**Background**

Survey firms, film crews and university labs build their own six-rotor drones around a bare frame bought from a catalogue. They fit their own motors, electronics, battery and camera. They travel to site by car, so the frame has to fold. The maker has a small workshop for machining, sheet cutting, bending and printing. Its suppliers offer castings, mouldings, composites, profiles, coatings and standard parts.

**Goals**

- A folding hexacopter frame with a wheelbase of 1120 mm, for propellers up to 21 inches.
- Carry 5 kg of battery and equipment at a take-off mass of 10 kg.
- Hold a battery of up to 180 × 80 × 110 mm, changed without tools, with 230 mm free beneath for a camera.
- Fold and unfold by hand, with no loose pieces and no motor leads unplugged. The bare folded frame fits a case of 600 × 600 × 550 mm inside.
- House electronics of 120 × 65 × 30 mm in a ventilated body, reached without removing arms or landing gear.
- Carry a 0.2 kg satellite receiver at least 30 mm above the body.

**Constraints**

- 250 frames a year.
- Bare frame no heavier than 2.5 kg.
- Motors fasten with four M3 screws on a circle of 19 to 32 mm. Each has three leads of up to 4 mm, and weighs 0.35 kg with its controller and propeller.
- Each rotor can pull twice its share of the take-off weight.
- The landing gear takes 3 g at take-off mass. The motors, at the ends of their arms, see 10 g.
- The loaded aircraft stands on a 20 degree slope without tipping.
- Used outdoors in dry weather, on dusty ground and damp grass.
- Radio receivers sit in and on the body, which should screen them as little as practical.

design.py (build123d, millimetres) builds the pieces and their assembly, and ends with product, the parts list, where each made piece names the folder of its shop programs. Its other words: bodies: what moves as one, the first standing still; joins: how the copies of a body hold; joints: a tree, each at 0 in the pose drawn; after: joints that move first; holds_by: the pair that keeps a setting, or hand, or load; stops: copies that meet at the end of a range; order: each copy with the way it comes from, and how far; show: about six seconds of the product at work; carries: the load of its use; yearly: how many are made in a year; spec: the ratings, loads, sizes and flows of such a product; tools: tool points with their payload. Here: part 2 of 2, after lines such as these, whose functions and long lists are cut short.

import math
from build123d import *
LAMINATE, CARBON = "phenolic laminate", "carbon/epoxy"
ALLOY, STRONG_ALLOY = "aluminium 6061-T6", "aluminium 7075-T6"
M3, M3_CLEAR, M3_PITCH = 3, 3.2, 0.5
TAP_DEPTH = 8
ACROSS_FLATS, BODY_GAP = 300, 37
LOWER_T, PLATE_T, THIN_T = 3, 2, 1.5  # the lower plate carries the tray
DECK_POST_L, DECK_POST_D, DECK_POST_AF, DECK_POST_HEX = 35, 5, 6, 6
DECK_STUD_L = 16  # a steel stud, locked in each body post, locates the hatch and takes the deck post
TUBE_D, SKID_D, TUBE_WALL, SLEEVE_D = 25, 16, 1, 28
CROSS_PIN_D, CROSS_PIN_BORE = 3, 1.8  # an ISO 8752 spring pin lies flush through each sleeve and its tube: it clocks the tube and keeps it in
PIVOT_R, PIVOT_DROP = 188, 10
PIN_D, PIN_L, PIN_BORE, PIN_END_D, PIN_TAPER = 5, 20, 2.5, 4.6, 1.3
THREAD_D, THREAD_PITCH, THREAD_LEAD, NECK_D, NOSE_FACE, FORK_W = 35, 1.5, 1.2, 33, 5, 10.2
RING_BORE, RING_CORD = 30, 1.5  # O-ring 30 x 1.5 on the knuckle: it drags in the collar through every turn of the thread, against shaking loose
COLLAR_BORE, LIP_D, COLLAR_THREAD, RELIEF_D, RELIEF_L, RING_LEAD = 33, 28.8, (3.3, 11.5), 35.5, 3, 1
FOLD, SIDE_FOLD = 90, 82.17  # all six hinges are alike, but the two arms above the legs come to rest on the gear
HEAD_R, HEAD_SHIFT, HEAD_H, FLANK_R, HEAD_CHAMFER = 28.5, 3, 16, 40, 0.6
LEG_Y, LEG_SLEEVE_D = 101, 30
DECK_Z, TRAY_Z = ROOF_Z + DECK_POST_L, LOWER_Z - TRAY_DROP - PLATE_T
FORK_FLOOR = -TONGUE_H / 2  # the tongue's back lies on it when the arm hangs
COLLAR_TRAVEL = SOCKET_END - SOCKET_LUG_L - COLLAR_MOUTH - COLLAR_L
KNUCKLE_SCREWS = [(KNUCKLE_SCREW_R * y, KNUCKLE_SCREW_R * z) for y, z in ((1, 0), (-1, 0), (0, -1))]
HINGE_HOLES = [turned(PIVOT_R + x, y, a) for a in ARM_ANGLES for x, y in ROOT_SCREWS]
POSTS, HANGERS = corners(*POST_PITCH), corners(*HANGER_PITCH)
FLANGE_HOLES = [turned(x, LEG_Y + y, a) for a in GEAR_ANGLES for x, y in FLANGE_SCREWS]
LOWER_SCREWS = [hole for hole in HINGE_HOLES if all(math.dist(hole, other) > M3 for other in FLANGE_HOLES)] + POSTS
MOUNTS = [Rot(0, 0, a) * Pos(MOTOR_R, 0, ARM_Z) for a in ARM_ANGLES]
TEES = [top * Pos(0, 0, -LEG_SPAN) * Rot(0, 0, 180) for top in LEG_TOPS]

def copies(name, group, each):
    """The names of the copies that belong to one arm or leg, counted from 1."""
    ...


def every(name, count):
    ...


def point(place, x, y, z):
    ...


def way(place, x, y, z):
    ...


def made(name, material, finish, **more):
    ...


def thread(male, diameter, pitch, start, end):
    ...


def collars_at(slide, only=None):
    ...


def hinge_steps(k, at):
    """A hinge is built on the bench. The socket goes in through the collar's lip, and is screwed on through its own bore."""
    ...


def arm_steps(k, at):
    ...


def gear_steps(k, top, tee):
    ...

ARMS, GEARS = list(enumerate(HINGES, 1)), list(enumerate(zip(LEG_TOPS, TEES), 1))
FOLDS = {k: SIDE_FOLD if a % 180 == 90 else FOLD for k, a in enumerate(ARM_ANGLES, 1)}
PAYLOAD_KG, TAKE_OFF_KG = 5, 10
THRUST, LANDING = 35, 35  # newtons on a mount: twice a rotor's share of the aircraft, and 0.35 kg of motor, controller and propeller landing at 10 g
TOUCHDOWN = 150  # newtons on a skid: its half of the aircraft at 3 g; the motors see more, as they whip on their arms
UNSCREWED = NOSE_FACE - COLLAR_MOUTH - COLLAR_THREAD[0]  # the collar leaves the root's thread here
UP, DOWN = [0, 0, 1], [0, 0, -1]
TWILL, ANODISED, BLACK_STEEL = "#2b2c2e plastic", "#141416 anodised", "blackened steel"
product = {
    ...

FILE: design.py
    "pieces": {
        **{k: v for name in ("Lower plate", "Upper plate", "Hatch", "Deck", "Battery tray", "Side panel", "Mount cover", "Leg tube")
           for k, v in made(name, LAMINATE, TWILL).items()},
        **{k: v for name in ("Arm tube", "Skid tube") for k, v in made(name, CARBON, TWILL).items()},
        **{k: v for name in ("Hanger foot", "Tube socket", "Motor mount", "Leg socket") for k, v in made(name, ALLOY, ANODISED).items()},
        **made("Body post", STRONG_ALLOY, ANODISED, threads=[thread(False, M3, M3_PITCH, 0, TAP_DEPTH), thread(False, M3, M3_PITCH, BODY_GAP, BODY_GAP - TAP_DEPTH)]),
        **made("Deck post", STRONG_ALLOY, ANODISED, threads=[thread(False, M3, M3_PITCH, 0, TAP_DEPTH), thread(False, M3, M3_PITCH, DECK_POST_L, DECK_POST_L - TAP_DEPTH)]),
        **made("Hinge root", STRONG_ALLOY, ANODISED, threads=[{"male": True, "d": THREAD_D, "pitch": THREAD_PITCH, "from": [FORK_FLOOR, 0, 0], "to": [NOSE_FACE, 0, 0]}]),
        **made("Lock collar", ALLOY, ANODISED, threads=[thread(False, THREAD_D, THREAD_PITCH, *COLLAR_THREAD)]),
        **made("Hinge knuckle", STRONG_ALLOY, ANODISED),
        **made("Skid tee", STRONG_ALLOY, ANODISED),
        **made("Tray hanger", STRONG_ALLOY, ANODISED),
        **made("Foam sleeve", "foam", "black foam"),
        "Pivot pin": {"bought": f"coiled spring pin ISO 8748, heavy duty, {PIN_D} x {PIN_L}", "material": "stainless steel 420", "finish": "stainless steel", "grams": 2.2},
        **{name: {"bought": f"slotted spring pin ISO 8752, {CROSS_PIN_D} x {length}", "material": "stainless steel 420", "finish": BLACK_STEEL, "grams": 0.9}
           for name, length in (("Socket pin", SLEEVE_D), ("Mount pin", SLEEVE_D), ("Tee pin", LEG_SLEEVE_D), ("Leg pin", LEG_SLEEVE_D))},
        "Drag ring": {"bought": f"ORING {RING_BORE}x{RING_CORD}", "material": "rubber NBR", "finish": "black rubber"},
        **{name: {"bought": size, "finish": BLACK_STEEL} for size, names in {
            "ISO4762 M3x8": ("Upper screw", "Lower screw", "Inner screw", "Knuckle screw"),
            "ISO4762 M3x10": ("Tray screw",),
            "ISO4762 M3x20": ("Skid screw",),
            "ISO7380 M3x8": ("Deck screw",),
            "ISO7380 M3x16": ("Flange screw",),
            f"ISO4026 M3x{DECK_STUD_L}": ("Deck stud",),
            "ISO4762 M2.5x10": ("Socket screw", "Mount screw", "Leg screw", "Tee screw"),
            "ISO7380 M2.5x6": ("Cover screw",)}.items() for name in names},
    },
    "bodies": {
        "frame": ["Lower plate-1"],
        **{f"arm {k}": [f"{name}-{k}" for name in ("Hinge knuckle", "Pivot pin", "Drag ring", "Tube socket", "Socket pin", "Arm tube", "Motor mount", "Mount pin", "Mount cover")]
           + [copy for name, each in (("Knuckle screw", len(KNUCKLE_SCREWS)), ("Socket screw", 2), ("Mount screw", 2), ("Cover screw", 4)) for copy in copies(name, k, each)] for k, _ in ARMS},
        **{f"collar {k}": [f"Lock collar-{k}"] for k, _ in ARMS},
    },
    "joins": [
        *[[f"{a}-{k}", f"{b}-{k}", "press"] for k, _ in ARMS for a, b in (("Pivot pin", "Hinge knuckle"), ("Socket pin", "Tube socket"), ("Mount pin", "Motor mount"))],
        *[[f"{a}-{k}", f"{b}-{k}", "press"] for k, _ in GEARS for a, b in (("Leg pin", "Leg socket"), ("Tee pin", "Leg tube"))],
        *[[f"{name}-{k}", f"Arm tube-{k}", "clamp"] for k, _ in ARMS for name in ("Tube socket", "Motor mount")],
        *[[f"{a}-{k}", f"{b}-{k}", "clamp"] for k, _ in GEARS for a, b in (("Leg socket", "Leg tube"), ("Skid tee", "Leg tube"), ("Skid tee", "Skid tube"))],
        *[[sleeve, f"Skid tube-{k}", "press"] for k, _ in GEARS for sleeve in copies("Foam sleeve", k, 2)],  # the foam grips by its own stretch
    ],
    "joints": [
        *[{"name": f"fold {k}", "type": "hinge", "on": "frame", "moves": f"arm {k}", "at": point(at, 0, 0, -PIVOT_DROP), "axis": way(at, 0, 1, 0), "range": [0, FOLDS[k]],
           "after": collars_at(COLLAR_TRAVEL, k), "holds_by": [f"Pivot pin-{k}", f"Hinge root-{k}"]} for k, at in ARMS],
        # The collar turns and slides on the arm. For the first six and a half turns the root's thread ties the two motions together
        *[{"name": f"lock {k}", "type": "turn-slide", "on": f"arm {k}", "moves": f"collar {k}", "at": point(at, 0, 0, 0), "axis": way(at, 1, 0, 0),
           "range": [0, COLLAR_TRAVEL], "holds_by": [f"Lock collar-{k}", f"Drag ring-{k}"]} for k, at in ARMS],
    ],
    "stops": [
        *[{"joint": f"fold {k}", "at": 0, "between": [f"Hinge knuckle-{k}", f"Hinge root-{k}"]} for k, _ in ARMS],
        *[{"joint": f"fold {k}", "at": FOLD, "between": [f"Hinge knuckle-{k}", f"Hinge root-{k}"]} for k, _ in ARMS if FOLDS[k] == FOLD],
        *[{"joint": f"fold {k}", "at": SIDE_FOLD, "between": [f"Mount cover-{k}", f"Skid tee-{gear}"]} for gear, k in enumerate((k for k in FOLDS if FOLDS[k] == SIDE_FOLD), 1)],
        *[{"joint": f"lock {k}.slide", "at": end, "between": [f"Lock collar-{k}", f"{name}-{k}"]} for k, _ in ARMS for end, name in ((0, "Hinge knuckle"), (COLLAR_TRAVEL, "Tube socket"))],
    ],
    "order": [
        {"put": ["Lower plate-1"]},
        *[step for k, at in ARMS for step in (hinge_steps(k, at), {"put": [f"@hinge {k}"], "from": UP, "travel": 20})],
        {"put": every("Body post", 4), "from": UP, "travel": 20},
        {"put": every("Lower screw", len(LOWER_SCREWS)), "from": DOWN, "travel": 15},
        {"put": every("Leg socket", 2) + every("Tray hanger", 4), "from": DOWN, "travel": 20},
        {"put": every("Flange screw", len(FLANGE_HOLES)), "from": DOWN, "travel": 20},
        {"put": every("Inner screw", len(HANGERS)), "from": UP, "travel": 50},
        {"put": every("Side panel", 6), "from": UP, "travel": 45},
        {"put": ["Upper plate-1"], "from": UP, "travel": 20},
        {"put": every("Upper screw", len(HINGE_HOLES)), "from": UP, "travel": 15},
        {"put": every("Deck stud", 4), "from": UP, "travel": 15},
        {"put": ["Hatch-1"], "from": UP, "travel": 15},
        {"put": every("Deck post", 4), "from": UP, "travel": 15},
        {"put": ["Deck-1"], "from": UP, "travel": 15},
        {"put": every("Deck screw", 4), "from": UP, "travel": 15},
        {"put": every("Hanger foot", 4), "from": DOWN, "travel": 10},
        {"put": ["Battery tray-1"], "from": DOWN, "travel": 15},
        {"put": every("Tray screw", 4), "from": DOWN, "travel": 15},
        *[step for k, at in ARMS for step in arm_steps(k, at)],
        {"put": every("Mount cover", 6), "from": DOWN, "travel": 20},
        {"put": every("Cover screw", 24), "from": DOWN, "travel": 15},
        *[step for k, (top, tee) in GEARS for step in gear_steps(k, top, tee)],
    ],
    "show": [
        {"move": collars_at(UNSCREWED), "seconds": 0.9},
        {"move": collars_at(COLLAR_TRAVEL), "seconds": 0.3},
        {"move": {f"fold {k}": FOLDS[k] for k, _ in ARMS}, "seconds": 2},
        {"move": {f"fold {k}": 0 for k, _ in ARMS}, "seconds": 1.8},
        {"move": collars_at(UNSCREWED), "seconds": 0.3},
        {"move": collars_at(0), "seconds": 0.9},
    ],
    "tools": [{"on": "Battery tray-1", "at": [0, 0, round(TRAY_Z + PLATE_T, 1)], "payload_kg": PAYLOAD_KG}],
    "carries": [{"on": ["Battery tray-1"], "newtons": 10 * PAYLOAD_KG}, {"on": ["Lower plate-1"], "newtons": 10 * TAKE_OFF_KG}],  # the second is the whole aircraft on its gear
    "spec": {
        "grams": 2250,
        "loads": [*[{"on": "Motor mount-1", "newtons": newtons, "way": toward, "at": point(MOUNTS[0], 0, 0, HEAD_H / 2)} for newtons, toward in ((THRUST, UP), (LANDING, DOWN))],
                  {"on": "Skid tee-1", "newtons": TOUCHDOWN, "way": UP, "at": point(TEES[0], 0, 0, 0)}],
    },
}
